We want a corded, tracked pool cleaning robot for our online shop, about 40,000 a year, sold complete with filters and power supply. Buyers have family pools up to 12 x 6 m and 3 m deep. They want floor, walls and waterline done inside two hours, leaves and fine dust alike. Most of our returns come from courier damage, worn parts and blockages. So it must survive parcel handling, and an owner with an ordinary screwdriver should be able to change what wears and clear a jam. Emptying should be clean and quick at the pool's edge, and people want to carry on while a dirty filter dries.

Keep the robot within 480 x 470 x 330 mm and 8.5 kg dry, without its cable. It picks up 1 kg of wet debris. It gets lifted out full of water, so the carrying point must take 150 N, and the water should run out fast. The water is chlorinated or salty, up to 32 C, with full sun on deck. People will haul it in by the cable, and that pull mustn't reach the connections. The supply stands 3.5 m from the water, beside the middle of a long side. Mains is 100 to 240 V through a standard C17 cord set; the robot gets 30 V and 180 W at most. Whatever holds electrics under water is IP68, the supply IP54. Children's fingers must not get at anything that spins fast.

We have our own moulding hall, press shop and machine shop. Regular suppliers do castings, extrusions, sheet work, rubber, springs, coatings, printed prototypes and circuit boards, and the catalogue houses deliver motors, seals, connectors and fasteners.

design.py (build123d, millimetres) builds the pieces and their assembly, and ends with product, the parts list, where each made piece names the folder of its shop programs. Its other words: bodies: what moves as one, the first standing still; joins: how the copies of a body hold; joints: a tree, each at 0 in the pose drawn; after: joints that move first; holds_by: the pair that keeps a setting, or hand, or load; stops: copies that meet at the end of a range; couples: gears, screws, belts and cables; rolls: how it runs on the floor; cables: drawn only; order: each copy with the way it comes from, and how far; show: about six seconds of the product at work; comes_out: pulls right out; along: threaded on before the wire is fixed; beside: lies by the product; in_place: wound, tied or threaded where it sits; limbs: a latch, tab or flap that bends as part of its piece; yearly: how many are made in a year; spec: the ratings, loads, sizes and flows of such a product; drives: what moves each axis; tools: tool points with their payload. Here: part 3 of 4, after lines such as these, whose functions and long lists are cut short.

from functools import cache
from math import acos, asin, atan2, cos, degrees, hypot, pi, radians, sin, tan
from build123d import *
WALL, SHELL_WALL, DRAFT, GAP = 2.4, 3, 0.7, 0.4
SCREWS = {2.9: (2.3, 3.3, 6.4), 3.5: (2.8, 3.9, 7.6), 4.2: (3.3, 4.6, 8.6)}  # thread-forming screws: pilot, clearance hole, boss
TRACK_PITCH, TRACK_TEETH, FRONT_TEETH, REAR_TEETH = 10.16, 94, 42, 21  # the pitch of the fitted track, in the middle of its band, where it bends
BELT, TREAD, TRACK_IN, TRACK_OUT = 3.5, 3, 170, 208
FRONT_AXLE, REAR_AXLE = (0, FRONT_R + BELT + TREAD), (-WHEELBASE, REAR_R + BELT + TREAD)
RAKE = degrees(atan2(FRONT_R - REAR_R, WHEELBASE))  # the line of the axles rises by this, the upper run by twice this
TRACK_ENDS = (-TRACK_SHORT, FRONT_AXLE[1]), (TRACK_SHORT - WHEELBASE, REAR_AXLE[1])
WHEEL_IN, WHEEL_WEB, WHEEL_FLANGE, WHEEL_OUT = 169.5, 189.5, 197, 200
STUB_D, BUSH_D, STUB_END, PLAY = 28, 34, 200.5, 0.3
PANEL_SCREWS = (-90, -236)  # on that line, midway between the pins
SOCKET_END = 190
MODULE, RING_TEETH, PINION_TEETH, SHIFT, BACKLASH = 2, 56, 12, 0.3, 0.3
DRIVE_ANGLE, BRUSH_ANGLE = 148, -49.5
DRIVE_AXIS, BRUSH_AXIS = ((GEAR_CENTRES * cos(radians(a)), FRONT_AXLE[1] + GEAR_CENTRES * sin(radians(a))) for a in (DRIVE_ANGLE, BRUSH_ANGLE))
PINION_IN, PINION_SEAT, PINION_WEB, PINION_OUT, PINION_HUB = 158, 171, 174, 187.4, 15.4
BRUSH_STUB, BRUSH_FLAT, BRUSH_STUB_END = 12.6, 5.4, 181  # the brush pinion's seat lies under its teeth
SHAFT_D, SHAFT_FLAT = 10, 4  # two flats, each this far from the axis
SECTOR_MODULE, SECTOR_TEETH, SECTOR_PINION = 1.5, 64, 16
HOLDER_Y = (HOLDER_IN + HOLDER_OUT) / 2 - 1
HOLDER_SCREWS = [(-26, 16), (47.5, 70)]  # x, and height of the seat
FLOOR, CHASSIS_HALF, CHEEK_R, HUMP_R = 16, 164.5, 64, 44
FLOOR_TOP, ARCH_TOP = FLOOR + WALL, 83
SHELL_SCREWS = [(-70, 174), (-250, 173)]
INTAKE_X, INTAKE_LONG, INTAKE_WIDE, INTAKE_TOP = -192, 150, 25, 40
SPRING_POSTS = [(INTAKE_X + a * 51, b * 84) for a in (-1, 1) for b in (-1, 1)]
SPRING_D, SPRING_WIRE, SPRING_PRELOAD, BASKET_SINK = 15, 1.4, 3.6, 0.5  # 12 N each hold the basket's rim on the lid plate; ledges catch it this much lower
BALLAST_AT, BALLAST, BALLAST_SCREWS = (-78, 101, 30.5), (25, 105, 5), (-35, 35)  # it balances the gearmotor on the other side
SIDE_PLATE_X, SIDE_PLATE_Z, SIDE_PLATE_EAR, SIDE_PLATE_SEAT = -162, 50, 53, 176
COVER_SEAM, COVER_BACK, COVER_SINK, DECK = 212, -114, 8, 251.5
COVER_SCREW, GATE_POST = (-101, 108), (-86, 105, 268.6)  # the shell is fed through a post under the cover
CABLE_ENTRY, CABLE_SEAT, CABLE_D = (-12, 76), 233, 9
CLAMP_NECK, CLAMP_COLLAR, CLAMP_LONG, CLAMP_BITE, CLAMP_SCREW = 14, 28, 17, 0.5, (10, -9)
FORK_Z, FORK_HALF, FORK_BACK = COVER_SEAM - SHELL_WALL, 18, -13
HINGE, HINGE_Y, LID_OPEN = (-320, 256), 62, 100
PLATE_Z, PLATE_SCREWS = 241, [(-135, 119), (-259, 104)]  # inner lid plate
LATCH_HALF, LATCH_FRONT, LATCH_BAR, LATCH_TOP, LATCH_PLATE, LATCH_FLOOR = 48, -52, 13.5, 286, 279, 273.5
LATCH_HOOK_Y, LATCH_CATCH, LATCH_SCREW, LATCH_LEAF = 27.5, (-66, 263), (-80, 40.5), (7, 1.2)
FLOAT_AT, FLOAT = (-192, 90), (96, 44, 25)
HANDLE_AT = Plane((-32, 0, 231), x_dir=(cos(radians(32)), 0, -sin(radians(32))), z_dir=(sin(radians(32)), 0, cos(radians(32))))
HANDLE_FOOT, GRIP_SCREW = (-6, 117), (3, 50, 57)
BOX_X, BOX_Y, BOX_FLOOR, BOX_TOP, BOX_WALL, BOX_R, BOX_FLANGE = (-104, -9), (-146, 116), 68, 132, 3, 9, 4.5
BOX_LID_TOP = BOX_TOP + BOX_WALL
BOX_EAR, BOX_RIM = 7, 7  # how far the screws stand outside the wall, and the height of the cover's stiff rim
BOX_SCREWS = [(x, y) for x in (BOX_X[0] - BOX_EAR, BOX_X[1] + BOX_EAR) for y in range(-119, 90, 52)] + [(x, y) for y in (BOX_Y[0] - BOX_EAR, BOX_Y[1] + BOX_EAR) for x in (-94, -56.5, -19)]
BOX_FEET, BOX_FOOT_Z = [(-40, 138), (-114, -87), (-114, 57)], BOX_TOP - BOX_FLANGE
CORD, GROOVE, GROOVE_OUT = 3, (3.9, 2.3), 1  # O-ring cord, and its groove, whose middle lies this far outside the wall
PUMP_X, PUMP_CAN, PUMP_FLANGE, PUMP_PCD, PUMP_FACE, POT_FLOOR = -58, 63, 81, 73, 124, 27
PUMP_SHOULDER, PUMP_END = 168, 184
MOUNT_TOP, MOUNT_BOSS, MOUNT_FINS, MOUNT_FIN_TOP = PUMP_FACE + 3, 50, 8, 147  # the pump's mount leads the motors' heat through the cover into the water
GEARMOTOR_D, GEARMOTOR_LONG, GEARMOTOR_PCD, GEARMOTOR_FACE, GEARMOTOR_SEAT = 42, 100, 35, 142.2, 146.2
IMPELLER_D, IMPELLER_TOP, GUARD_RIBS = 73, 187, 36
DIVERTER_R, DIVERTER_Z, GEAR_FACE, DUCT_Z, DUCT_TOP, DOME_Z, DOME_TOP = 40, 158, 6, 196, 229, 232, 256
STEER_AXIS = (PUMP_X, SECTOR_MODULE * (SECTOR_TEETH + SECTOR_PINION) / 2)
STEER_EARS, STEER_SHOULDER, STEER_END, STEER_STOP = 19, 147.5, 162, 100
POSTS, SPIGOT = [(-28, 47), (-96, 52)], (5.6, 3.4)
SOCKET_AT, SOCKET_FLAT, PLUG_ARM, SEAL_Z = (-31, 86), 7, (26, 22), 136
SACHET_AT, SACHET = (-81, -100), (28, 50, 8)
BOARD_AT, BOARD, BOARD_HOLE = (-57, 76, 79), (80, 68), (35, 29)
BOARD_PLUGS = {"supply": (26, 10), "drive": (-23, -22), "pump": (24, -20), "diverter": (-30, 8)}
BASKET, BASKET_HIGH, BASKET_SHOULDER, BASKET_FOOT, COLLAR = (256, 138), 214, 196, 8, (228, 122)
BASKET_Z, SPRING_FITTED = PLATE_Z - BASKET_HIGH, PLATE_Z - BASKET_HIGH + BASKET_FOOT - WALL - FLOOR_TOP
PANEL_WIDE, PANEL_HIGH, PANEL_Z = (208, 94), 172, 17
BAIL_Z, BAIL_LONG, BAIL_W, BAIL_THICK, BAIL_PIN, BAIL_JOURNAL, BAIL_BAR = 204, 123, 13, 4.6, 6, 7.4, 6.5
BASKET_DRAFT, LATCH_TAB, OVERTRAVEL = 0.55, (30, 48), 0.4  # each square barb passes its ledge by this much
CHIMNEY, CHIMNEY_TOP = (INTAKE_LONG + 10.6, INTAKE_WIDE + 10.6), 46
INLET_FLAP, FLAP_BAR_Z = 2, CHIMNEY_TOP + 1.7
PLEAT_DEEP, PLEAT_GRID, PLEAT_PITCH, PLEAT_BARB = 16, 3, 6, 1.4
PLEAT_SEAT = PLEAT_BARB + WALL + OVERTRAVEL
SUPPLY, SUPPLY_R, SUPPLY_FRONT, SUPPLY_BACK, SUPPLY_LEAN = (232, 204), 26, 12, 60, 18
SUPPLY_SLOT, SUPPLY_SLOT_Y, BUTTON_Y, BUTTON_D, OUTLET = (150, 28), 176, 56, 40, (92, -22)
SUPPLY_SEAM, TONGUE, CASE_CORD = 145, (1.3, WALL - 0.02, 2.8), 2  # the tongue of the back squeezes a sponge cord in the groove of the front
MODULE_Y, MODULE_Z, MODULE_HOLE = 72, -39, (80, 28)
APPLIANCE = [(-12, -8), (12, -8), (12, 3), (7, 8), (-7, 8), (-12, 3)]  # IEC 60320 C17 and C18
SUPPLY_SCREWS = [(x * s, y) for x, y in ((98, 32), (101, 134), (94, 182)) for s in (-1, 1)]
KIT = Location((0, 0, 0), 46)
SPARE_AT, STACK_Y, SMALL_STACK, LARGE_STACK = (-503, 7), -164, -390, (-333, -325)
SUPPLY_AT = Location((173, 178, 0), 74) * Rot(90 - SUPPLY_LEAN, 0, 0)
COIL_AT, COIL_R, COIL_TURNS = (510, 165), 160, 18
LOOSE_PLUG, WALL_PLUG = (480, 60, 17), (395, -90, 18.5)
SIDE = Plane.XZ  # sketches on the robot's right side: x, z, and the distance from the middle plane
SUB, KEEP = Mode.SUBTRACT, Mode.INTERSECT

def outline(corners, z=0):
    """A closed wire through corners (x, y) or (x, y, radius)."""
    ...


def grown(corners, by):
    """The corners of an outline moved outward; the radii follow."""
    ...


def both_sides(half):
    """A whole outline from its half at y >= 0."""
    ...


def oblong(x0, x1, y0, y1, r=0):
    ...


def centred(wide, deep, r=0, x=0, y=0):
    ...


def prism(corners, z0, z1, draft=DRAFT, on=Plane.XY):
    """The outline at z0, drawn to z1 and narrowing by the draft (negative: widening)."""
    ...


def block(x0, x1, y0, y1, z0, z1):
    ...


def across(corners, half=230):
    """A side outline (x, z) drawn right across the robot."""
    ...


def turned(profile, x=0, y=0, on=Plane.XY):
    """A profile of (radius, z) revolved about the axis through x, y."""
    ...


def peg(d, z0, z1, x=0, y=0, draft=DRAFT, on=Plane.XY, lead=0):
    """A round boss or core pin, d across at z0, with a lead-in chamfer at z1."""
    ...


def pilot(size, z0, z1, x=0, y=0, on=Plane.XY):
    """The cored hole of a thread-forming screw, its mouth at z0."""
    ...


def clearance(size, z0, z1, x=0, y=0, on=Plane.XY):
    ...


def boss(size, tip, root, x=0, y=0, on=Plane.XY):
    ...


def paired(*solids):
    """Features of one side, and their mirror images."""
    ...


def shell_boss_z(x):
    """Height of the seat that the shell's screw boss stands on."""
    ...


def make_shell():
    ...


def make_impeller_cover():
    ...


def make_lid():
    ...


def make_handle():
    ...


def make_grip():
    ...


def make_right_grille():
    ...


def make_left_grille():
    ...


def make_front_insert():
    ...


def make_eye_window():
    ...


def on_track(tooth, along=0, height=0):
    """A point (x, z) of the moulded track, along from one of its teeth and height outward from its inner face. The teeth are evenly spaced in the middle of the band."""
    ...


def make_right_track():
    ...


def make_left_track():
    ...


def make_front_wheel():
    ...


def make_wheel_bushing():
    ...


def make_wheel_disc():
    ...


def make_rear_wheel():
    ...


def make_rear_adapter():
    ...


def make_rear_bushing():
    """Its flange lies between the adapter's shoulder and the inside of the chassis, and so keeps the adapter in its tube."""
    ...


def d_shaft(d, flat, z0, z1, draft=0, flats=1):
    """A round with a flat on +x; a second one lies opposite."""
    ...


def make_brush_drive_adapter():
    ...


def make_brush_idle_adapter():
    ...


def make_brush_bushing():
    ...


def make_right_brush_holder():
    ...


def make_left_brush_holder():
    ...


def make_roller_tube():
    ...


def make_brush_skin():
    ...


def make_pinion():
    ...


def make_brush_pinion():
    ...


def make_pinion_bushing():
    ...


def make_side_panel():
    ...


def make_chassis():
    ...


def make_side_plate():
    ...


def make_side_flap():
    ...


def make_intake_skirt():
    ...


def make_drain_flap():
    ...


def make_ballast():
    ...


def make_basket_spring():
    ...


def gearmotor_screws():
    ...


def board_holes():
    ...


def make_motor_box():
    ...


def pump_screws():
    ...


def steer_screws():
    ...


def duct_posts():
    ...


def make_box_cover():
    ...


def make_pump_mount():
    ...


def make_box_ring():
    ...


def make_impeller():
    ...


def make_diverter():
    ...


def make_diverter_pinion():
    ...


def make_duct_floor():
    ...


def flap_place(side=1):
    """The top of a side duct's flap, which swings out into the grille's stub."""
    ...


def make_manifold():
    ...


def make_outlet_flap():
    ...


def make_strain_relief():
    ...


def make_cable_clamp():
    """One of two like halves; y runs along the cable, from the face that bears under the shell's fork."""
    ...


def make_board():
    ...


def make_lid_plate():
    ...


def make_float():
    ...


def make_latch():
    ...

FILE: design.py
# ---------------------------------------------------------------- filter basket
def basket_wall(k):
    """The outer face of a wall, from the middle of its window's sill: 0 and 2 are the long walls."""
    lean, out = radians(BASKET_DRAFT), BASKET[1 - k % 2] / 2 - (PANEL_Z - BASKET_FOOT) * tan(radians(BASKET_DRAFT))
    return Plane(Rot(0, 0, 90 * k) * Location(Plane((0, -out, PANEL_Z), x_dir=(1, 0, 0), z_dir=(0, -cos(lean), sin(lean)))))


def window(wide, grow=0):
    """A window's outline; the long ones pass round the latch and the pivot of the handle."""
    w, high, (tab, rise) = wide / 2, PANEL_HIGH, (LATCH_TAB[0] / 2 + 1, LATCH_TAB[1] - PANEL_Z + 3)
    if wide < PANEL_WIDE[0]:
        return grown(oblong(-w, w, 0, high), grow)
    half = [(tab + 2, 0), (w, 0), (w, high), (6.5, high), (5.5, high - 12, 3)]
    return grown([(tab, rise, 4), *half, *((-x, *rest) for x, *rest in half[::-1]), (-tab, rise, 4)], grow)


def basket_room(wall=WALL):
    return prism(grown(centred(*BASKET, 6), -wall), BASKET_FOOT, BASKET_SHOULDER - wall, BASKET_DRAFT) + prism(grown(centred(*COLLAR, 6), -wall), BASKET_SHOULDER - 4, BASKET_HIGH + 1, BASKET_DRAFT)


def basket_windows():
    return [prism(window(PANEL_WIDE[k % 2]), -WALL - 0.8, 0.5, 0, basket_wall(k)) for k in range(4)]


def bail_holes():
    return paired(peg(BAIL_PIN + 0.2, COLLAR[1] / 2 - 4.5, COLLAR[1] / 2 + 1, 0, BAIL_Z, 0, SIDE))


def make_basket_frame():
    face = BASKET[1] / 2
    with BuildPart() as frame:
        add(prism(centred(*BASKET, 6), BASKET_FOOT, BASKET_SHOULDER, BASKET_DRAFT))
        add(prism(centred(*COLLAR, 6), BASKET_SHOULDER - 4, BASKET_HIGH, BASKET_DRAFT))
        add(basket_room(), mode=SUB)
        add(paired(peg(12, COLLAR[1] / 2 - 1, COLLAR[1] / 2 + 0.4, 0, BAIL_Z, 0, SIDE)))
        add([*basket_windows(), *bail_holes()], mode=SUB)
        add(paired(*(prism(centred(8, 6, 0, x, COLLAR[1] / 2 + 2), BASKET_SHOULDER - 1, BAIL_Z - BAIL_W / 2) for x in (-95, 95))))  # the folded handle lies on these
        top = LATCH_TAB[1] - 5 - OVERTRAVEL
        add(paired(prism([(face - 1.5, top), (face + 1.8, top), (face + 1.8, top - 0.8), (face - 0.3, top - 4.1), (face - 1.5, top - 4.1)], -4.5, 4.5, 0, Plane.YZ)))
    return frame.part


def flap_screws():
    return [(x, CHIMNEY[1] / 2 + 2.4) for x in (-60, 0, 60)]


def flap_boss_cores():
    return [peg(4.2, BASKET_FOOT - WALL - 1, CHIMNEY_TOP - 12.5, *at, 0.55) for at in flap_screws()]


def tab_windows():
    return paired(block(-5, 5, BASKET[1] / 2 - 0.6, BASKET[1] / 2 + 4, LATCH_TAB[1] - 10.5, LATCH_TAB[1] - 5))


def make_basket_floor():
    face, under = BASKET[1] / 2, BASKET_FOOT - WALL
    with BuildPart() as floor:
        add(prism(centred(*BASKET, 6), BASKET_FOOT, 0, -DRAFT))
        add(prism(grown(centred(*BASKET, 6), -2.2), 0, under), mode=SUB)
        add(prism(grown(centred(*BASKET, 6), -WALL - 0.2), BASKET_FOOT - 1, BASKET_FOOT + 4, 2) - prism(grown(centred(*BASKET, 6), -WALL - 2), BASKET_FOOT - 1, BASKET_FOOT + 5, -1))
        add([prism(centred(*CHIMNEY, 5), BASKET_FOOT - 1, CHIMNEY_TOP), *(boss(2.9, CHIMNEY_TOP, BASKET_FOOT - 1, *at) for at in flap_screws())])
        add([*flap_boss_cores(), *(pilot(2.9, CHIMNEY_TOP, CHIMNEY_TOP - 10, *at) for at in flap_screws())], mode=SUB)
        add(prism(grown(centred(*CHIMNEY, 5), -2.2), under - 1, CHIMNEY_TOP + 1), mode=SUB)
        for x, y in SPRING_POSTS:  # seats of the springs
            add(peg(SPRING_D + 4.2, under + 1, under - 2.5, y, x - INTAKE_X, 0) - peg(SPRING_D + 0.8, under, under - 3, y, x - INTAKE_X, 0))
        add(paired(prism(oblong(-LATCH_TAB[0] / 2, LATCH_TAB[0] / 2, face - 0.1, face + 2.8), 0, LATCH_TAB[1], 0.55)))
        add(paired(block(-LATCH_TAB[0] / 2 + 0.5, LATCH_TAB[0] / 2 - 0.5, face - 1, face + 1, 0, 3)))
        add(tab_windows(), mode=SUB)
    return floor.part


def make_inlet_flap():
    with BuildPart() as flap:
        with BuildSketch():
            with Locations((0, 3.5)):
                RectangleRounded(CHIMNEY[0] + 2, CHIMNEY[1] + 9, 4)
            with Locations(flap_screws()):
                Circle(SCREWS[2.9][1] / 2, mode=SUB)
        extrude(amount=INLET_FLAP)
    return flap.part


def make_flap_bar():
    with BuildPart() as bar:  # squeezes the edge of the inlet flap on to the chimney
        add(prism(centred(CHIMNEY[0] - 10, 8, 2, *flap_screws()[1]), 0, WALL, 2))
        add([clearance(2.9, -1, WALL + 1, *at) for at in flap_screws()], mode=SUB)
    return bar.part


def bail_cuts():
    """Pivot holes, and the grooves along the arms."""
    out = COLLAR[1] / 2 + 0.7 + BAIL_THICK
    return paired(peg(BAIL_JOURNAL + 0.3, out - BAIL_THICK - 0.5, out + 1, 0, 0, -0.55, SIDE), *(prism(centred(1.8, BAIL_LONG - 25, 0, x, BAIL_LONG / 2 + 12.5), out - 2.3, out + 1, -2, SIDE) for x in (-3.7, 0, 3.7)))


def make_basket_handle():
    inner, low = COLLAR[1] / 2 + 0.7, -BAIL_W / 2
    out = inner + BAIL_THICK
    hoop = [(y, z, *r) for z, y, *r in both_sides([(BAIL_LONG, out, 8), (low, out), (low, inner), (BAIL_LONG - BAIL_BAR, inner, 3.4)])]
    with BuildPart() as bail:
        add([prism(hoop, 0, s * BAIL_W / 2, 0.55, Plane.YZ) for s in (-1, 1)])
        add(across([(low, low, 6.3), (-low, low, 6.3), (-low, 200), (low, 200)]), mode=KEEP)
        add(bail_cuts(), mode=SUB)
        add([prism(centred(2 * inner - 1, 2.3, 1, 0, BAIL_LONG - BAIL_BAR / 2), s * (BAIL_W / 2 + 0.1), s * 1.5, 2, Plane.YZ) for s in (-1, 1)], mode=SUB)  # the bar is an I-beam
    return bail.part


def make_handle_pin():
    r, grip = BAIL_PIN / 2, BAIL_THICK + 3.7
    with BuildPart() as pin:  # slit, so that its barbs spring out inside the collar
        add(turned([(0, 1.6), (5, 1.6), (5.4, 0), (BAIL_JOURNAL / 2, 0), (BAIL_JOURNAL / 2, -BAIL_THICK - 0.4), (r, -BAIL_THICK - 0.4), (r, -grip), (r - 0.6, -grip - 3), (0, -grip - 3)]))
        add(turned([(0, -grip), (r + 0.7, -grip), (r + 0.7, -grip - 0.5), (r - 0.6, -grip - 3), (0, -grip - 3)]) & block(-5, 5, -1.8, 1.8, -20, 0))
        add([prism(centred(2, 14, 0, 0, -7.5), 0, s * 4, -2, SIDE) for s in (-1, 1)], mode=SUB)
    return pin.part


MESH_Z, MESH, BORDER = -2.9, 0.3, 5


def grid(wide):
    """Places of a panel's upright bars."""
    return (-wide / 4, 0, wide / 4) if wide == PANEL_WIDE[0] else (0,)


def filter_mesh(wide):
    with BuildPart() as mesh:
        extrude(Face(outline(window(wide, 3.4 - BORDER), MESH_Z)), MESH, dir=(0, 0, 1))
    return mesh.part


def panel_barbs(wide):
    return [(s * (wide / 2 - 0.2), y) for s in (-1, 1) for y in (40, PANEL_HIGH - 40)]


def barb_slits(wide, start=0):
    """The ways through a panel's flange by which the mould reaches its barbs."""
    return [block(*sorted(x + d * x / abs(x) for d in (start, 1.5)), y - 5, y + 5, -12, 12) for x, y in panel_barbs(wide)]


def filter_frame(wide):
    back, bars = -WALL - 2, MESH_Z + MESH
    with BuildPart() as frame:
        add([prism(window(wide, -0.2), MESH_Z + MESH / 2, z, draft) for z, draft in ((0, 0), (back, 2))])
        add(prism(window(wide, -BORDER), back, 0, 0), mode=SUB)
        with BuildSketch(Plane.XY.offset(bars)):
            with Locations([(x, PANEL_HIGH / 2) for x in grid(wide)]):
                Rectangle(4, PANEL_HIGH)
            with Locations((0, PANEL_HIGH / 2)):
                Rectangle(wide, 4.8)
            with Locations([(x, PANEL_HIGH - BORDER - 1) for x in grid(wide) if x]):
                Circle(8)
            add(Face(outline(window(wide, -2))), mode=KEEP)
        extrude(amount=-bars)
        # the flange that the water presses on to the wall, ribs behind the mesh, and barbs in front of the wall
        add(prism(window(wide, 3), back, -WALL, 0).cut(prism(window(wide, -2), back, 0, 0), *barb_slits(wide, -0.5)))
        add([prism(centred(2.6, PANEL_HIGH, 0, x, PANEL_HIGH / 2), MESH_Z, MESH_Z - 7.5, 1.5) & prism(window(wide, -1), MESH_Z, MESH_Z - 8, 8) for x in grid(wide)])
        for x, y in panel_barbs(wide):
            s = 1 if x > 0 else -1
            add(prism([(x - s * 2, -0.2), (x, -0.2), (x, OVERTRAVEL), (x + s * 1.2, OVERTRAVEL), (x + s * 1.2, OVERTRAVEL + 0.4), (x - s * 0.2, 2.2), (x - s * 2, 2.2)], -y - 5, -y + 5, 0, SIDE))
        add(filter_mesh(wide), mode=SUB)
    return frame.part


def make_large_mesh():
    return filter_mesh(PANEL_WIDE[0])


def make_small_mesh():
    return filter_mesh(PANEL_WIDE[1])


def make_large_filter_frame():
    return filter_frame(PANEL_WIDE[0])


def make_small_filter_frame():
    return filter_frame(PANEL_WIDE[1])


def pleat_frame(wide):
    rim, cells = centred(wide - 0.4, PANEL_HIGH - 0.4, 1.5), len(grid(wide)) + 1
    pitch = (wide - 2 * BORDER + 2.6) / cells
    with BuildPart() as frame:
        add([prism(rim, PLEAT_SEAT + 1, z) for z in (0, PLEAT_DEEP)])
        # in place of a mesh panel, its flange lies on the wall's inside and its barbs catch outside
        down = Pos(0, -PANEL_HIGH / 2)
        add(prism(grown(rim, 3.2), PLEAT_SEAT, PLEAT_SEAT + 2, 0).cut(*(down * slit for slit in barb_slits(wide, -0.5))))
        for x, y in panel_barbs(wide):
            s = 1 if x > 0 else -1
            add(down * prism([(x - s, PLEAT_BARB), (x + s, PLEAT_BARB), (x + s, PLEAT_BARB - 0.3), (x - s * 0.1, 0), (x - s, 0)], -y - 5, -y + 5, 0, SIDE))
        if wide == PANEL_WIDE[0]:  # room for the tongues in a long window
            add(prism(centred(LATCH_TAB[0] + 7, PANEL_HIGH + 9), PLEAT_SEAT, -1, -DRAFT), mode=SUB)
        add(prism(grown(rim, -2), 0, PLEAT_DEEP - PLEAT_GRID), mode=SUB)
        with BuildSketch(Plane.XY.offset(PLEAT_DEEP)):
            with GridLocations(pitch, PANEL_HIGH / 2 - BORDER + 1.5, cells, 2):
                Rectangle(pitch - 3.6, PANEL_HIGH / 2 - BORDER - 2)
        extrude(amount=-PLEAT_GRID, mode=SUB)
        add(peg(24, PLEAT_DEEP - PLEAT_GRID, PLEAT_DEEP, 0, 3 - PANEL_HIGH / 2, 0) & prism(grown(rim, -1), 0, PLEAT_DEEP, 0))  # finger pull
        add([peg(5, PLEAT_DEEP - PLEAT_GRID, PLEAT_DEEP, x, 8.5 - PANEL_HIGH / 2, 0) for x in (-4.5, 4.5)], mode=SUB)
    return frame.part


def pleat_grid(wide):
    """Cemented into the frame behind the pack, on the side that the water presses it to."""
    low, top = 0.3, PLEAT_SEAT + 0.3
    opening = lambda grow: [(x, y - PANEL_HIGH / 2, r) for x, y, r in window(wide, grow)]
    with BuildPart() as back:
        add([prism(centred(4, PANEL_HIGH, 0, x), low, top, 2) for x in grid(wide)])
        add([prism(centred(wide, 4, 0, 0, PANEL_HIGH * k / 4), low, top, 2) for k in (-1, 0, 1)])
        add(prism(centred(wide, PANEL_HIGH), low, top, 0) - prism(opening(-5.6), low, top, -2))
        add(prism(opening(-2.28), low, top), mode=KEEP)
    return back.part


def pleats(wide):
    folds, top, low = int((wide - 4.8) // PLEAT_PITCH), PLEAT_DEEP - PLEAT_GRID, PLEAT_SEAT + 1.3
    pitch = (wide - 4.8) / folds
    upper = [((k + t) * pitch - folds * pitch / 2, z) for k in range(folds) for t, z in ((0, low), (0.14, top - 1), (0.3, top), (0.7, top), (0.86, top - 1))] + [(folds * pitch / 2, low)]
    lower = [((k + t) * pitch - folds * pitch / 2, z) for k in range(folds) for t, z in ((0.12, low - 1), (0.28, top - 1), (0.72, top - 1), (0.88, low - 1))]
    with BuildPart() as pack:
        add(prism(upper + lower[::-1], 2.4 - PANEL_HIGH / 2, PANEL_HIGH / 2 - 2.4, 0, SIDE))
    return pack.part


def make_large_pleat_frame():
    return pleat_frame(PANEL_WIDE[0])


def make_small_pleat_frame():
    return pleat_frame(PANEL_WIDE[1])


def make_large_pleat_grid():
    return pleat_grid(PANEL_WIDE[0])


def make_small_pleat_grid():
    return pleat_grid(PANEL_WIDE[1])


def make_large_pleats():
    return pleats(PANEL_WIDE[0])


def make_small_pleats():
    return pleats(PANEL_WIDE[1])


# ---------------------------------------------------------------- power supply
def supply_plan(grow=0):
    return grown(oblong(-SUPPLY[0] / 2, SUPPLY[0] / 2, 0, SUPPLY[1], SUPPLY_R), grow)


def supply_slot(grow=0):
    return grown(centred(*SUPPLY_SLOT, SUPPLY_SLOT[1] / 2 - 0.5, 0, SUPPLY_SLOT_Y), grow)


def supply_front_form(inset=0):
    top = SUPPLY_FRONT - inset
    face = Solid.make_loft([outline(supply_plan(-inset - less), z) for less, z in ((0, 0), (0.2, top - 4 + inset / 2), (1.4, top - 1.2 + inset / 6), (4 - inset / 2, top))], ruled=True)
    return face - Solid.make_loft([outline(supply_slot(inset + more), z) for more, z in ((0, 0), (0.2, 5 - inset / 2), (7, SUPPLY_FRONT - inset / 2 + 0.2))], ruled=True)


def supply_bands(near, far, high, draft):
    """Strips along the case's rim and round its slot, from near to far inside their edges."""
    return [prism(supply_plan(-near), 0, high, draft) - prism(supply_plan(-far), 0, high, -draft), prism(supply_slot(far), 0, high, draft) - prism(supply_slot(near), 0, high, -draft)]


def supply_grooves(grow=0):
    return supply_bands(1.05 - grow, 1.05 + CASE_CORD + grow, TONGUE[2] + 0.7 * CASE_CORD + grow, 1)


def case_cord(plan):
    path = outline(plan, TONGUE[2] + 0.35 * CASE_CORD)
    with BuildPart() as cord:
        with BuildSketch(Plane(path @ 0, z_dir=path % 0)):
            Circle(CASE_CORD / 2)
        sweep(path=path)
    return cord.part


def make_rim_seal():
    return case_cord(supply_plan(-1.05 - CASE_CORD / 2))


def make_slot_seal():
    return case_cord(supply_slot(1.05 + CASE_CORD / 2))


def make_supply_front():
    with BuildPart() as front:
        add(supply_front_form())
        add(supply_front_form(WALL), mode=SUB)
        add([band & supply_front_form(0.8) for band in supply_bands(1.5, 4.1, SUPPLY_FRONT, -0.55)])
        add([*supply_grooves(), block(-SUPPLY[0], SUPPLY[0], SUPPLY_SEAM - 0.5, SUPPLY_SEAM + 0.5, SUPPLY_FRONT - 0.5, SUPPLY_FRONT)], mode=SUB)
        add([boss(3.5, 0, SUPPLY_FRONT - 2, *at) for at in SUPPLY_SCREWS])
        add([pilot(3.5, 0, SUPPLY_FRONT - WALL - 0.5, *at) for at in SUPPLY_SCREWS], mode=SUB)
        add([peg(BUTTON_D + 0.4, SUPPLY_FRONT - 0.6, SUPPLY_FRONT, 0, BUTTON_Y, 0), peg(6, 5, SUPPLY_FRONT, 0, BUTTON_Y + 12, 0)], mode=SUB)
    return front.part


def supply_back_form(inset=0):
    side = [(0, 0), (SUPPLY_BACK * tan(radians(SUPPLY_LEAN)), -SUPPLY_BACK, 4), (142, -47, 8), (158, -18, 8), (220, -16), (220, 20), (-20 * tan(radians(SUPPLY_LEAN)), 20)]
    form = prism(supply_plan(-inset), 0, -SUPPLY_BACK - 2, 1) & prism(grown(side[1:], -inset), -150, 150, 0, Plane.YZ)
    return form - prism(supply_slot(inset), 0, -40, -2)


def supply_wells(grow=0):
    return [peg(7.6 + 2 * grow, -WALL + grow, -70, *at, -1) for at in SUPPLY_SCREWS]


def supply_ports(reach=5):
    """Holes of the output socket, with its flat, and of the IEC 60320 mains inlet."""
    half, (y, z) = SUPPLY[0] / 2, OUTLET
    return [Pos(-half, y, z) * Rot(0, -90, 0) * d_shaft(16.2, SOCKET_FLAT + 0.1, -5, reach), prism(centred(27.4, 19.8, 2, y, z), half - 5, half + reach, 0, Plane.YZ)]


def module_holes():
    return [(a * MODULE_HOLE[0], MODULE_Y + b * MODULE_HOLE[1]) for a in (-1, 1) for b in (-1, 1)]


def make_supply_back():
    with BuildPart() as back:
        add(supply_back_form())
        add(supply_back_form(WALL).cut(*supply_wells(WALL)), mode=SUB)
        add(supply_bands(*TONGUE, 1))
        add([boss(3.5, MODULE_Z, -70, *at) & supply_back_form(1.2) for at in module_holes()])
        add([*supply_wells(), *supply_ports(), *(clearance(3.5, -4, 1, *at) for at in SUPPLY_SCREWS), *(pilot(3.5, MODULE_Z, -56, *at) & supply_back_form(WALL) for at in module_holes())], mode=SUB)
    return back.part


def pan_screw(d, long, head, high, point):
    with BuildPart() as screw:
        add(turned([(0, -long), (point[0] / 2, -long), (d / 2, point[1] - long), (d / 2, 0), (head / 2, 0), (head / 2, 0.55 * high), (0.32 * head, high), (0, high)]))
        add([prism(centred(*size), high, 0.35 * high, 0) for size in ((0.5 * head, 0.22 * d), (0.22 * d, 0.5 * head))], mode=SUB)
    return screw.part


def make_tapping_screw(d, long):
    return pan_screw(d, long, round(1.9 * d, 1), 0.83 * d, (0.2 * d, 0.8 * d))


def make_machine_screw(d, long):
    return pan_screw(d, long, {3: 5.6, 4: 8}[d], {3: 2.4, 4: 3.1}[d], (0.77 * d, 0.12 * d))


def make_hinge_pin():
    with BuildPart() as pin:
        add(turned([(0, -20), (1.5, -20), (2, -18.8), (2, 0), (3.5, 0), (3.3, 1), (2, 2), (0, 2.4)]))
    return pin.part


def make_gearmotor():
    face, r = GEARMOTOR_FACE, GEARMOTOR_D / 2
    end = face - GEARMOTOR_LONG
    with BuildPart() as motor:
        add(turned([(0, end), (r - 3, end), (r - 3, end + 10), (r - 0.5, end + 10), (r - 0.5, face - 38), (r, face - 38), (r, face), (5.9, face), (5.9, face + 2), (0, face + 2)]))
        add([peg(SHAFT_D + 0.06, face - 20, face + 3, draft=0), *(peg(4, face - 8, face, *at, 0) for at in gearmotor_screws())], mode=SUB)
    return motor.part


def make_gearmotor_shaft():
    with BuildPart() as shaft:
        add([peg(SHAFT_D, GEARMOTOR_FACE - 20, PINION_IN - 0.2, draft=0), d_shaft(SHAFT_D - 0.16, SHAFT_FLAT - 0.08, PINION_IN - 1, PINION_SEAT, flats=2)])
        add(peg(4, PINION_SEAT - 11, PINION_SEAT, draft=0), mode=SUB)
    return shaft.part


def make_pump_motor():
    face, r = PUMP_FACE, PUMP_CAN / 2
    with BuildPart() as motor:
        add(turned([(0, face - 91), (14, face - 91), (14, face - 83), (r - 3, face - 83), (r, face - 80), (r, face - 8), (PUMP_FLANGE / 2, face - 8), (PUMP_FLANGE / 2, face), (10.9, face), (10.9, face + 3), (0, face + 3)]))
        add([peg(8.06, face - 80, face + 4, draft=0), *(clearance(4.2, face - 8, face, x - PUMP_X, y) for x, y in pump_screws())], mode=SUB)
    return motor.part


def make_pump_shaft():
    with BuildPart() as shaft:
        add([peg(8, PUMP_FACE - 80, PUMP_SHOULDER - 1.5, draft=0), peg(8, PUMP_SHOULDER - 1.5, PUMP_SHOULDER, draft=20), d_shaft(6, 2.5, PUMP_SHOULDER, PUMP_END)])  # a cone leads the seal on
        add(peg(3, PUMP_END - 9, PUMP_END, draft=0), mode=SUB)
    return shaft.part


def make_diverter_motor():
    face = PUMP_FACE
    with BuildPart() as motor:
        add([peg(28, face - 32, face, draft=0), prism(centred(2 * STEER_EARS + 8, 10, 4), face - 2, face, 0)])
        add([peg(6.06, face - 14, face, draft=0), *(clearance(2.9, face - 2, face, s * STEER_EARS) for s in (-1, 1))], mode=SUB)
    return motor.part


def make_diverter_shaft():
    with BuildPart() as shaft:
        add([peg(6, PUMP_FACE - 14, STEER_SHOULDER, draft=0), d_shaft(6, 2.5, STEER_SHOULDER, STEER_END)])
        add(peg(3, STEER_END - 9, STEER_END, draft=0), mode=SUB)
    return shaft.part


def make_seal(bore, d, wide):
    """A twin-lip shaft seal."""
    r = bore / 2
    with BuildPart() as seal:
        add(turned([(r - 0.15, 0), (d / 2, 0), (d / 2, wide - 0.4), (d / 2 - 0.4, wide), (r - 0.15, wide), (r - 0.15, wide - 0.8), (r + 0.8, wide / 2), (r - 0.15, 0.8)]))
    return seal.part


def make_o_ring(bore, cord):
    with BuildPart() as ring:
        Torus((bore + cord) / 2, cord / 2)
    return ring.part


def make_socket():
    with BuildPart() as socket:
        add(turned([(0, -15), (8, -15), (8, 0), (8.7, 0), (8.7, 1.5), (11.3, 1.5), (11.3, 0), (12, 0), (12, 3), (7, 3), (7, 12), (0, 12)]))
        add(block(SOCKET_FLAT, 8.5, -8, 8, -15, 0), mode=SUB)  # the flat keeps it from turning
    return socket.part


def make_socket_nut():
    with BuildPart() as nut:
        with BuildSketch():
            RegularPolygon(12, 6, major_radius=False)
            Circle(8, mode=SUB)
        extrude(amount=8)
    return nut.part


def make_cable_plug():
    with BuildPart() as plug:  # angled; its ring turns on its own
        add(turned([(7, 0), (9.5, 0), (9.5, 14), (8, 15), (8, PLUG_ARM[1] + 6), (6, PLUG_ARM[1] + 8), (0, PLUG_ARM[1] + 8), (0, 9), (7, 9)]))
        add(turned([(0, 0), (7, 0), (7, -14), (5.5, -PLUG_ARM[0]), (0, -PLUG_ARM[0])], 0, PLUG_ARM[1], Plane.YZ))
    return plug.part


def make_desiccant():
    with BuildPart() as sachet:
        Box(*SACHET, align=(Align.CENTER, Align.CENTER, Align.MIN))
        fillet(sachet.edges(), 2)
    return sachet.part


def make_supply_module():
    with BuildPart() as module:
        add([prism(centred(150, 76, 3, 0, MODULE_Y), MODULE_Z, MODULE_Z + 33, 0), prism(centred(2 * MODULE_HOLE[0] + 10, 2 * MODULE_HOLE[1] + 10, 4, 0, MODULE_Y), MODULE_Z, MODULE_Z + 2, 0)])
        add([clearance(3.5, MODULE_Z, MODULE_Z + 2, *at) for at in module_holes()], mode=SUB)
    return module.part


def make_button():
    with BuildPart() as button:
        add(turned([(0, 0), (BUTTON_D / 2, 0), (BUTTON_D / 2, 0.8), (9, 0.9), (6, 1.4), (0, 1.6)]))
    return button.part


def make_outlet_cap():
    """The screw cap on the output socket, with its tether."""
    with BuildPart() as cap:
        add(turned([(7, 0), (19, 0), (19, 2), (22, 2), (22, 21), (20, 23), (0, 23), (0, 9), (7, 9)]))
        add(prism([(18, 0), (33, 0, 5), (33, 19, 7), (20, 19), (20, 16.5), (30.5, 16.5, 4.5), (30.5, 2.5, 2.5), (18, 2.5)], -5, 5, 0, Plane.YZ))
    return cap.part


def boot(z0, z1, r0, r1, ribs):
    """The outline of a cable's ribbed boot."""
    at = lambda t, less=0: (r0 + (r1 - r0) * t / ribs - less, z0 + (z1 - z0) * t / ribs)
    return [corner for k in range(ribs) for corner in (at(k, 1.5), at(k + 0.35, 1.5), at(k + 0.35), at(k + 1))]


def make_supply_plug():
    with BuildPart() as plug:
        add(turned([(7, 0), (17, 0), (17, 22), (11, 26), (11, 40), *boot(40, 62, 11, 6.5, 4), (0, 62), (0, 9), (7, 9)]))
        with PolarLocations(17.6, 16):
            Cylinder(1.6, 18, align=(Align.CENTER, Align.CENTER, Align.MIN), mode=SUB)
    return plug.part


def make_mains_connector():
    with BuildPart() as connector:  # IEC 60320 C17
        add([prism(grown(APPLIANCE, -0.2), -13, 3, 0), prism(centred(27, 19, 3), 3, 32, 3), turned([(0, 32), *boot(32, 50, 6.5, 4.8, 4), (0, 50)])])
        add([prism(centred(1.94, 3.94, 0, x, -2), -13, 0, 0) for x in (-7, 7)], mode=SUB)  # the contacts grip the inlet's pins
    return connector.part


def make_mains_plug():
    with BuildPart() as plug:  # CEE 7/17
        add([turned([(0, 0), (18.5, 0), (18.5, 18), (11, 26), (6, 48), (0, 48)]), *(peg(4.8, 0, -19, x, draft=0, lead=1) for x in (-9.5, 9.5))])
    return plug.part


def inlet_gasket(z0, z1):
    return prism(centred(34, 26.4, 4), z0, z1, 0) - prism(centred(28.8, 21.2, 2), z0, z1, 0)


def make_inlet_gasket():
    with BuildPart() as gasket:
        add(inlet_gasket(-0.5, 1))  # the wall squeezes it by a third
    return gasket.part


def make_inlet():
    with BuildPart() as inlet:  # IEC 60320 C18, snap-in, with a hood round the connector
        add([prism(centred(27.2, 19.6, 2), -22, 1, 0), prism(centred(36, 28.4, 5), 0.3, 3, 0), prism(centred(28.4, 8), -4.5, -WALL - 0.05, 0)])
        add(prism(centred(32, 24, 5), 3, 15, 0) - prism(centred(27.4, 19.4, 3), 3, 15, 0))
        add([prism(APPLIANCE, 3, -13, 0), inlet_gasket(0, 1)], mode=SUB)
        add([prism(centred(2, 4, 0, x, -2), -13, 0, 0) for x in (-7, 7)])
    return inlet.part


# ---------------------------------------------------------------- places
FLIP = Rot(180, 0, 0)


def right(x=0, z=0, turn=0):
    return Location(SIDE) * Location((x, z, 0), turn)


def left(x=0, z=0, turn=0):
    return right(x, z, turn) * FLIP


def both(x=0, z=0, turn=0):
    return [right(x, z, turn), left(x, z, turn)]


def upright(x, z, turn=0):
    """Both sides, with the piece's y pointing the same way on each."""
    return [right(x, z, turn), left(x, z, turn + 180)]


def mirrored(*spots):
    return [(x, s * y) for x, y in spots for s in (-1, 1)]


def in_mesh(angle):
    """The turn of a pinion that meshes with the ring gear at this angle."""
    return angle * (1 - RING_TEETH / PINION_TEETH)


REAR_COG = Vector(on_track(FRONT_TEETH // 4 + TRACK_TEETH // 2)) - Vector(TRACK_ENDS[1])
REAR_PHASE = (90 + degrees(atan2(REAR_COG.Y, REAR_COG.X))) % (360 / REAR_TEETH)
ROLLERS = [(*BRUSH_AXIS, in_mesh(BRUSH_ANGLE) + 3 * 360 / PINION_TEETH), (*REAR_AXLE, REAR_PHASE + 15 * 360 / REAR_TEETH)]
DRIVE = right(*DRIVE_AXIS, in_mesh(DRIVE_ANGLE))
STEER = Location(STEER_AXIS, 180 / SECTOR_PINION)
BASKETS = [Location((INTAKE_X, 0, BASKET_Z), 90), KIT * Pos(*SPARE_AT)]
BAILS = [BASKETS[0] * Pos(0, 0, BAIL_Z) * Rot(0, 90, 0), BASKETS[1] * Pos(0, 0, BAIL_Z)]
LARGE_WALLS, SMALL_WALLS = ([basket * Location(basket_wall(k)) for basket in BASKETS for k in walls] for walls in ((0, 2), (1, 3)))
SMALL_PLEATS = [KIT * Pos(x + s * (PANEL_WIDE[1] / 2 + 3.3), STACK_Y, PLEAT_DEEP * level) for x, level in ((SMALL_STACK, 0), (LARGE_STACK[0], 3)) for s in (-1, 1)]  # the second set lies on the first
LARGE_PLEATS = [KIT * Pos(LARGE_STACK[k], STACK_Y, PLEAT_DEEP * level) for k, level in ((0, 1), (1, 2), (0, 4), (0, 5))]
OUTLET_AT, INLET_AT = (SUPPLY_AT * Pos(s * (SUPPLY[0] / 2 + OUTLET[1] * tan(radians(1))), *OUTLET) * Rot(0, s * 91, 0) for s in (-1, 1))
WALL_PLUG_AT, LOOSE_PLUG_AT = KIT * Pos(*WALL_PLUG) * Rot(-90, 0, 0), KIT * Pos(*LOOSE_PLUG) * Rot(0, 90, 0)
SOCKETS = [Pos(*SOCKET_AT, BOX_LID_TOP), OUTLET_AT]
CLAMP_HALVES = [Pos(*CABLE_ENTRY, FORK_Z) * Rot(0, 0, turn) * Rot(90, 0, 0) for turn in (90, -90)]
TRACK_Y = (TRACK_IN + TRACK_OUT) / 2

if __name__ == "__main__":
    wheel, wheel_bushing, wheel_disc, rear_wheel, rear_adapter, rear_bushing = make_front_wheel(), make_wheel_bushing(), make_wheel_disc(), make_rear_wheel(), make_rear_adapter(), make_rear_bushing()
    tube, brush, brush_bushing, panel = make_roller_tube(), make_brush_skin(), make_brush_bushing(), make_side_panel()
    side_plate, side_flap, outlet_flap, spring, float_, hinge_pin = make_side_plate(), make_side_flap(), make_outlet_flap(), make_basket_spring(), make_float(), make_hinge_pin()
    basket_frame, basket_floor, inlet_flap, bail, bail_pin = make_basket_frame(), make_basket_floor(), make_inlet_flap(), make_basket_handle(), make_handle_pin()
    large_frame, large_mesh, small_frame, small_mesh = make_large_filter_frame(), make_large_mesh(), make_small_filter_frame(), make_small_mesh()
    large_rim, large_pleats, small_rim, small_pleats = make_large_pleat_frame(), make_large_pleats(), make_small_pleat_frame(), make_small_pleats()
    socket, nut, socket_ring, screw_ring = make_socket(), make_socket_nut(), make_o_ring(17, 2), make_o_ring(4, 1)
    m3x10, m4x10, st29x13, flap_bar = make_machine_screw(3, 10), make_machine_screw(4, 10), make_tapping_screw(2.9, 13), make_flap_bar()
    st29x9, st35x9, st35x13, st35x16 = make_tapping_screw(2.9, 9.5), make_tapping_screw(3.5, 9.5), make_tapping_screw(3.5, 13), make_tapping_screw(3.5, 16)
    st35x19, st42x13, st42x16, st42x19, st42x22 = make_tapping_screw(3.5, 19), *(make_tapping_screw(4.2, long) for long in (13, 16, 19, 22))
    clamp, large_grid, small_grid = make_cable_clamp(), make_large_pleat_grid(), make_small_pleat_grid()
    assembly = Compound(children=[
        make_chassis(),  # Chassis-1
        make_intake_skirt(),  # Intake skirt-1
        make_drain_flap(),  # Drain flap-1
        *[Pos(*at, FLOOR_TOP) * spring for at in SPRING_POSTS],  # Basket spring
        Pos(*BALLAST_AT) * make_ballast(),  # Ballast-1
        *[Pos(*BALLAST_AT) * Pos(0, y, BALLAST[2]) * st42x16 for y in BALLAST_SCREWS],  # Ballast screw
        *[side * Pos(0, 0, CHASSIS_HALF) * side_flap for side in upright(SIDE_PLATE_X, SIDE_PLATE_Z)],  # Side flap
        *[side * side_plate for side in upright(SIDE_PLATE_X, SIDE_PLATE_Z)],  # Side plate
        *[side * Pos(s * SIDE_PLATE_EAR, 0, SIDE_PLATE_SEAT + 2.2) * st35x13 for side in both(SIDE_PLATE_X, SIDE_PLATE_Z) for s in (-1, 1)],  # Side plate screw

        make_motor_box(),  # Motor box-1
        make_box_ring(),  # Box ring-1
        make_box_cover(),  # Box cover-1
        *[Pos(*at, BOX_LID_TOP + BOX_RIM) * st35x19 for at in BOX_SCREWS],  # Box screw

        *[Pos(*at, BOX_FOOT_Z + 3.4) * st42x13 for at in BOX_FEET],  # Foot screw
        Pos(*BOARD_AT) * make_board(),  # Board-1
        *[Pos(*at, BOARD_AT[2] + 1.6) * st29x9 for at in board_holes()],  # Board screw
        Pos(*SACHET_AT, BOX_FLOOR + BOX_WALL) * make_desiccant(),  # Desiccant-1
        right(*DRIVE_AXIS) * make_gearmotor(),  # Gearmotor-1
        DRIVE * make_gearmotor_shaft(),  # Gearmotor shaft-1
        *[right(*DRIVE_AXIS) * Pos(*at, GEARMOTOR_SEAT - 0.4) * screw_ring for at in gearmotor_screws()],  # Screw ring
        *[right(*DRIVE_AXIS) * Pos(*at, GEARMOTOR_SEAT) * m4x10 for at in gearmotor_screws()],  # Gearmotor screw
        right(*DRIVE_AXIS) * Pos(0, 0, GEARMOTOR_SEAT) * make_seal(SHAFT_D, 19, 7),  # Drive seal-1
        right(*DRIVE_AXIS) * make_pinion_bushing(),  # Pinion bushing-1
        DRIVE * make_pinion(),  # Pinion-1
        DRIVE * Pos(0, 0, PINION_WEB) * make_machine_screw(4, 12),  # Drive pinion screw-1
        Pos(PUMP_X, 0) * make_pump_motor(),  # Pump motor-1
        Pos(PUMP_X, 0) * make_pump_shaft(),  # Pump shaft-1
        *[Pos(*at, PUMP_FACE - 8) * FLIP * st42x22 for at in pump_screws()],  # Pump screw
        Pos(PUMP_X, 0) * make_pump_mount(),  # Pump mount-1
        Pos(PUMP_X, 0, MOUNT_TOP + GROOVE[0] / 2) * make_o_ring(MOUNT_BOSS - 1, CORD),  # Mount ring-1
        Pos(PUMP_X, 0, MOUNT_TOP + 1) * make_seal(8, 19, 7),  # Pump seal-1
        Pos(PUMP_X, 0) * make_impeller(),  # Impeller-1
        Pos(PUMP_X, 0, IMPELLER_TOP) * m3x10,  # Impeller screw-1
        Pos(*STEER_AXIS) * make_diverter_motor(),  # Diverter motor-1
        STEER * make_diverter_shaft(),  # Diverter shaft-1
        *[Pos(*at, PUMP_FACE - 2) * FLIP * st29x9 for at in steer_screws()],  # Diverter motor screw
        Pos(*STEER_AXIS, SEAL_Z) * make_seal(6, 16, 5),  # Diverter seal-1
        STEER * make_diverter_pinion(),  # Diverter pinion-1
        STEER * Pos(0, 0, DIVERTER_Z + GEAR_FACE + 0.5) * m3x10,  # Diverter screw-1
        Pos(PUMP_X, 0) * make_diverter(),  # Diverter-1
        make_duct_floor(),  # Duct floor-1
        make_manifold(),  # Manifold-1
        *[Pos(*at, DUCT_Z + SPIGOT[1] + WALL) * st35x16 for at in duct_posts()],  # Manifold screw
        *[flap_place(s) * right() * Pos(0, 0, -0.75) * outlet_flap for s in (-1, 1)],  # Outlet flap
        *[place * Pos(0, 0, 0.75) * socket_ring for place in SOCKETS],  # Socket ring
        *[place * socket for place in SOCKETS],  # Socket
        *[place * Pos(0, 0, -wall - 8) * nut for place, wall in zip(SOCKETS, (BOX_WALL, WALL))],  # Socket nut
        SOCKETS[0] * Pos(0, 0, 3) * make_cable_plug(),  # Cable plug-1

        *[right(*roller) * tube for roller in ROLLERS],  # Roller tube
        *[right(*roller) * brush for roller in ROLLERS],  # Brush skin
        right(*ROLLERS[0]) * make_brush_drive_adapter(),  # Brush drive adapter-1
        left(*ROLLERS[0]) * make_brush_idle_adapter(),  # Brush idle adapter-1
        right(*ROLLERS[0]) * make_brush_pinion(),  # Brush pinion-1
        right(*ROLLERS[0]) * Pos(0, 0, BRUSH_STUB_END + WALL) * st42x13,  # Brush pinion screw-1
        *[side * brush_bushing for side in both(*BRUSH_AXIS)],  # Brush bushing
        make_right_brush_holder(),  # Right brush holder-1
        make_left_brush_holder(),  # Left brush holder-1
        *[Pos(x, s * HOLDER_Y, z - 3) * FLIP * st42x13 for s in (-1, 1) for x, z in HOLDER_SCREWS],  # Holder screw
        *[side * rear_adapter for side in both(*ROLLERS[1])],  # Rear adapter
        *[side * rear_bushing for side in both(*REAR_AXLE, RAKE)],  # Rear bushing
        *[side * rear_wheel for side in upright(*ROLLERS[1])],  # Rear wheel
        *[side * Pos(0, 0, WHEEL_OUT - 1.5) * st42x13 for side in both(*REAR_AXLE)],  # Rear wheel screw
        *[side * wheel_bushing for side in both(*FRONT_AXLE, 90)],  # Wheel bushing
        *[side * wheel for side in upright(*FRONT_AXLE)],  # Front wheel
        *[side * wheel_disc for side in both(*FRONT_AXLE)],  # Wheel disc
        *[side * Pos(0, 0, STUB_END - 1.6) * st42x13 for side in both(*FRONT_AXLE)],  # Disc screw
        Pos(0, -TRACK_Y, 0) * right() * make_right_track(),  # Right track-1
        Pos(0, TRACK_Y, 0) * right() * make_left_track(),  # Left track-1
        *[side * panel for side in both(*FRONT_AXLE, RAKE)],  # Side panel
        *[side * Pos(x, 0, SOCKET_END + WALL) * st42x13 for side in both(*FRONT_AXLE, RAKE) for x in PANEL_SCREWS],  # Panel screw

        make_shell(),  # Shell-1
        *[Pos(x, y, shell_boss_z(x) - 3) * FLIP * st42x13 for x, y in mirrored(*SHELL_SCREWS)],  # Shell screw
        make_right_grille(),  # Right grille-1
        make_left_grille(),  # Left grille-1
        make_front_insert(),  # Front insert-1
        make_eye_window(),  # Eye window-1
        Location(HANDLE_AT) * make_handle(),  # Handle-1
        Location(HANDLE_AT) * make_grip(),  # Grip-1
        *[Location(HANDLE_AT) * Pos(*at, -SHELL_WALL - 0.2) * FLIP * st42x19 for at in mirrored(HANDLE_FOOT)],  # Handle screw
        *[Location(HANDLE_AT) * Pos(*at, GRIP_SCREW[2] - 2) * FLIP * st29x9 for at in mirrored(GRIP_SCREW[:2])],  # Grip screw
        make_impeller_cover(),  # Impeller cover-1
        *[Pos(*at, DECK + WALL) * st35x13 for at in mirrored(COVER_SCREW)],  # Cover screw
        Pos(*CABLE_ENTRY, CABLE_SEAT) * make_strain_relief(),  # Strain relief-1
        *[place * clamp for place in CLAMP_HALVES],  # Cable clamp
        *[place * Pos(-CLAMP_SCREW[0], CLAMP_SCREW[1], 3) * st29x9 for place in CLAMP_HALVES],  # Clamp screw
        make_lid(),  # Lid-1
        make_lid_plate(),  # Lid plate-1
        *[Pos(*at, PLATE_Z + 16 - WALL) * FLIP * st35x13 for at in mirrored(*PLATE_SCREWS)],  # Lid plate screw
        *[Pos(*at, PLATE_Z + WALL) * float_ for at in mirrored(FLOAT_AT)],  # Float
        make_latch(),  # Latch-1
        *[Pos(*at, LATCH_PLATE - 1) * FLIP * st29x9 for at in mirrored(LATCH_SCREW)],  # Latch screw
        *[side * Pos(0, 0, HINGE_Y + 9.1) * hinge_pin for side in both(*HINGE)],  # Hinge pin

        *[place * basket_frame for place in BASKETS],  # Basket frame
        *[place * basket_floor for place in BASKETS],  # Basket floor
        *[place * Pos(0, 0, CHIMNEY_TOP) * inlet_flap for place in BASKETS],  # Inlet flap
        *[place * Pos(0, 0, FLAP_BAR_Z) * flap_bar for place in BASKETS],  # Flap bar
        *[place * Pos(*at, FLAP_BAR_Z + WALL) * st29x13 for place in BASKETS for at in flap_screws()],  # Flap screw
        *[place * bail for place in BAILS],  # Basket handle
        *[place * side * Pos(0, 0, COLLAR[1] / 2 + 0.9 + BAIL_THICK) * bail_pin for place in BASKETS for side in both(0, BAIL_Z)],  # Handle pin
        *[place * large_frame for place in LARGE_WALLS],  # Large filter frame
        *[place * large_mesh for place in LARGE_WALLS],  # Large mesh
        *[place * small_frame for place in SMALL_WALLS],  # Small filter frame
        *[place * small_mesh for place in SMALL_WALLS],  # Small mesh
        *[place * large_rim for place in LARGE_PLEATS],  # Large pleat frame
        *[place * large_pleats for place in LARGE_PLEATS],  # Large pleats
        *[place * large_grid for place in LARGE_PLEATS],  # Large pleat grid
        *[place * small_rim for place in SMALL_PLEATS],  # Small pleat frame
        *[place * small_pleats for place in SMALL_PLEATS],  # Small pleats
        *[place * small_grid for place in SMALL_PLEATS],  # Small pleat grid

        SUPPLY_AT * make_supply_back(),  # Supply back-1
        SUPPLY_AT * make_supply_front(),  # Supply front-1
        SUPPLY_AT * make_rim_seal(),  # Rim seal-1
        SUPPLY_AT * make_slot_seal(),  # Slot seal-1
        *[SUPPLY_AT * Pos(*at, -WALL) * FLIP * st35x9 for at in SUPPLY_SCREWS],  # Supply screw
        SUPPLY_AT * make_supply_module(),  # Supply module-1
        *[SUPPLY_AT * Pos(*at, MODULE_Z + 2) * st35x9 for at in module_holes()],  # Module screw
        SUPPLY_AT * Pos(0, BUTTON_Y, SUPPLY_FRONT - 0.6) * make_button(),  # Button-1
        OUTLET_AT * Pos(0, 0, 3) * make_outlet_cap(),  # Socket cap-1
        INLET_AT * Rot(0, 0, 90) * make_inlet(),  # Mains inlet-1
        INLET_AT * Rot(0, 0, 90) * make_inlet_gasket(),  # Inlet gasket-1
        INLET_AT * Rot(0, 0, 90) * make_mains_connector(),  # Mains connector-1
        WALL_PLUG_AT * make_mains_plug(),  # Mains plug-1
        LOOSE_PLUG_AT * make_supply_plug(),  # Supply plug-1
    ])


# ---------------------------------------------------------------- product
WHITE, NAVY, GREY, DARK, BLACK, BLUE = "#f3f3ee plastic", "#16235f plastic", "#cfd0c8 plastic", "#24262b plastic", "#111113 plastic", "#1250b4 plastic"
MADE = {  # material and finish of each piece
    ("ASA", WHITE): ["Shell", "Impeller cover"],
    ("ASA", NAVY): ["Lid", "Handle", "Side panel"],
    ("ASA", BLACK): ["Grip", "Right grille", "Left grille", "Front insert", "Eye window"],
    ("ABS", DARK): ["Chassis", "Side plate", "Lid plate", "Duct floor", "Manifold"],
    ("ABS", BLACK): ["Large pleat frame", "Small pleat frame", "Large pleat grid", "Small pleat grid"],
    ("PP", WHITE): ["Basket frame", "Basket floor", "Basket handle", "Flap bar"],
    ("PP", BLACK): ["Large filter frame", "Small filter frame"],
    ("PP-GF30", DARK): ["Motor box", "Box cover", "Front wheel", "Rear wheel", "Right brush holder", "Left brush holder", "Rear adapter", "Brush drive adapter", "Brush idle adapter"],
    ("PA6-GF30", BLACK): ["Impeller", "Cable clamp"],
    ("HDPE", WHITE): ["Pinion bushing"],
    ("aluminium A380", "black paint"): ["Pump mount"],
    ("acetal (POM)", WHITE): ["Pinion", "Brush pinion", "Diverter", "Diverter pinion", "Wheel bushing", "Wheel disc", "Rear bushing", "Brush bushing", "Handle pin"],
    ("acetal (POM)", BLACK): ["Latch"],
    ("PC-ABS V0", WHITE): ["Supply front", "Supply back"],
    ("TPU", GREY): ["Right track", "Left track"],
    ("TPE", "#a3a5a0 plastic"): ["Brush skin", "Intake skirt", "Drain flap"],
    ("TPE", BLACK): ["Strain relief"],
    ("rubber EPDM", "black rubber"): ["Side flap", "Outlet flap"],
    ("silicone", GREY): ["Inlet flap"],
    ("fabric", "#d9dade plastic"): ["Large mesh", "Small mesh"],
    ("foam", WHITE): ["Float"],
    ("PVC", GREY): ["Roller tube"],
    ("stainless steel 316", "stainless steel"): ["Ballast"],
    ("FR4", "green"): ["Board"],
}
STANDARD = {
    "TAPPING 2.9x9.5": ["Board screw", "Diverter motor screw", "Grip screw", "Latch screw", "Clamp screw"],
    "TAPPING 3.5x9.5": ["Supply screw", "Module screw"],
    "TAPPING 3.5x13": ["Side plate screw", "Cover screw", "Lid plate screw"],
    "TAPPING 3.5x16": ["Manifold screw"],
    "TAPPING 3.5x19": ["Box screw"],
    "TAPPING 4.2x13": ["Foot screw", "Brush pinion screw", "Holder screw", "Rear wheel screw", "Disc screw", "Shell screw", "Panel screw"],
    "TAPPING 4.2x16": ["Ballast screw"],
    "TAPPING 4.2x19": ["Handle screw"],
    "TAPPING 4.2x22": ["Pump screw"],
    "ISO7045 M4x10": ["Gearmotor screw"],  # the machine screws have a locking patch
    "ISO7045 M4x12": ["Drive pinion screw"],
    "ISO7045 M3x10": ["Impeller screw", "Diverter screw"],
    "TAPPING 2.9x13": ["Flap screw"],
}
GEARMOTOR = "DC gear motor 42 mm, 24 V 25 W, 25:1, 135 rpm, with Hall sensor"
PUMP_MOTOR = "DC motor 63 mm, 24 V 80 W, 2800 rpm, two ball bearings"
DIVERTER_MOTOR = "DC gear motor 28 mm, 24 V 2 W, 40 rpm, with Hall sensor"
UP, DOWN, ACROSS = [0, 0, 1], [0, 0, -1], [0, 1, 0]


def bought(name, material, finish, grams, *threads):
    return {"bought": name, "material": material, "finish": finish, "grams": grams} | ({"threads": list(threads)} if threads else {})


def thread(d, pitch, z0, z1, x=0, y=0, male=False):
    return {"male": male, "d": d, "pitch": pitch, "from": [x, y, z0], "to": [x, y, z1]}


def copies(name, *numbers):
    """One number: so many copies, from the first."""
    return [f"{name}-{k}" for k in (range(1, numbers[0] + 1) if len(numbers) == 1 else range(numbers[0], numbers[1] + 1))]


def spot(place, x=0, y=0, z=0):
    return [round(v, 3) for v in (place * Pos(x, y, z)).position]


def way(place, x=0, y=0, z=1):
    return [round(v, 6) for v in (place * Pos(x, y, z)).position - place.position]


def put(names, come=UP, travel=30, **more):
    return {"put": [names] if isinstance(names, str) else names, "from": come, "travel": travel, **more}


def each_side(name, travel=30):
    """The right copy, then the left one, each from its own side."""
    return [put(f"{name}-{k}", [0, side, 0], travel) for k, side in ((1, -1), (2, 1))]


def group(name, *steps):
    return {"group": name, "steps": list(steps)}


def axle(name, axis, on="chassis", **more):
    return {"name": name, "type": "hinge", "on": on, "moves": name, "at": [axis[0], 0, axis[1]], "axis": ACROSS, **more}


def spindle(name, x, y, **more):
    return {"name": name, "type": "hinge", "on": "chassis", "moves": name, "at": [x, y, BOX_TOP], "axis": UP, **more}


def lead(d, finish, *points):
    return {"d": d, "finish": finish, "through": [["chassis", list(at), list(heading)] for at, heading in points]}


def board_plug(name):
    return (BOARD_AT[0] + BOARD_PLUGS[name][0], BOARD_AT[1] + BOARD_PLUGS[name][1], BOARD_AT[2] + 1.6), UP


def coil():
    """The rest of the 18 m cable, wound in layers of four turns."""
    for k in range(4 * COIL_TURNS + 1):
        layer, turn = divmod(k // 4, 4)
        a, r = radians(90 * k), COIL_R - 10 * layer
        yield spot(KIT, COIL_AT[0] + r * sin(a), COIL_AT[1] + 10 * (3 - turn if layer % 2 else turn), COIL_R + 5 - r * cos(a)), way(KIT, cos(a), 0, sin(a))


def filter_panel(size, k, wall):
    """A mesh with its frame, clipped in from inside the basket."""
    return [group(f"{size} panel {k}", put(f"{size} mesh-{k}"), put(f"{size} filter frame-{k}", way(wall))), put(f"@{size} panel {k}", way(wall, z=-1), 12)]


def socket_steps(n):
    place = SOCKETS[n - 1]
    return [group(f"socket {n}", put(f"Socket-{n}"), put(f"Socket ring-{n}", way(place, z=-1), 20)), put(f"@socket {n}", way(place))]


def basket_steps(n):
    place, pair = BASKETS[n - 1], (2 * n - 1, 2 * n)
    panels = [step for size, walls in (("Small", SMALL_WALLS), ("Large", LARGE_WALLS)) for k in pair for step in filter_panel(size, k, walls[k - 1])]
    return [group(f"basket floor {n}", put(f"Basket floor-{n}"), put(f"Inlet flap-{n}"), put(f"Flap bar-{n}"), put(copies("Flap screw", 3 * n - 2, 3 * n))),
            group(f"basket {n}", put(f"Basket frame-{n}"), *panels, put(f"@basket floor {n}", DOWN, 60), put(f"Basket handle-{n}"),
                  *(put(f"Handle pin-{k}", way(place, 0, s, 0), 15) for k, s in zip(pair, (-1, 1))))]


def basket_joins(n):
    frame, pair = f"Basket frame-{n}", (2 * n - 1, 2 * n)
    joins = [[f"Basket floor-{n}", frame, "snap"], *([f"Handle pin-{k}", frame, "snap"] for k in pair)]
    for size in ("Large", "Small"):
        joins += [join for k in pair for join in ([f"{size} filter frame-{k}", frame, "snap"], [f"{size} filter frame-{k}", f"{size} mesh-{k}", "overmould"])]
    return joins


def basket_copies(n):
    return [*(f"{name}-{n}" for name in ("Basket frame", "Basket floor", "Inlet flap", "Flap bar")), *copies("Flap screw", 3 * n - 2, 3 * n),
            *(copy for name in ("Handle pin", "Large filter frame", "Large mesh", "Small filter frame", "Small mesh") for copy in copies(name, 2 * n - 1, 2 * n))]


SUPPLY_COPIES = ["Supply back-1", "Supply front-1", "Supply module-1", "Button-1", "Socket-2", "Socket ring-2", "Socket nut-2", "Socket cap-1", "Mains inlet-1", "Mains connector-1",
                 "Rim seal-1", "Slot seal-1", "Inlet gasket-1", *copies("Supply screw", 6), *copies("Module screw", 4)]
PLEAT_COPIES = [copy for size in ("Small", "Large") for name in ("pleat frame", "pleats", "pleat grid") for copy in copies(f"{size} {name}", 4)]
BEHIND = [-cos(radians(RAKE)), 0, -sin(radians(RAKE))]

product = {
    "name": "Corded tracked pool cleaning robot",
    "yearly": 40000,
    "pieces": {
        **{name: {"folder": name.lower().replace(" ", "_"), "material": material, "finish": finish} for (material, finish), names in MADE.items() for name in names},
        **{name: {"bought": size, "material": "stainless steel 316", "finish": "stainless steel"} for size, names in STANDARD.items() for name in names},
        "Basket spring": {"folder": "basket_spring", "material": "stainless steel 304", "finish": "stainless steel"},
        "Gearmotor": bought(GEARMOTOR, "steel", "zinc steel", 560, *(thread(4, 0.7, GEARMOTOR_FACE, GEARMOTOR_FACE - 8, *at) for at in gearmotor_screws())),
        "Gearmotor shaft": bought(GEARMOTOR, "stainless steel 316", "stainless steel", 30, thread(4, 0.7, PINION_SEAT, PINION_SEAT - 11)),
        "Pump motor": bought(PUMP_MOTOR, "steel", "zinc steel", 950),
        "Pump shaft": bought(PUMP_MOTOR, "stainless steel 316", "stainless steel", 55, thread(3, 0.5, PUMP_END, PUMP_END - 9)),
        "Diverter motor": bought(DIVERTER_MOTOR, "steel", "zinc steel", 65),
        "Diverter shaft": bought(DIVERTER_MOTOR, "stainless steel 316", "stainless steel", 12, thread(3, 0.5, STEER_END, STEER_END - 9)),
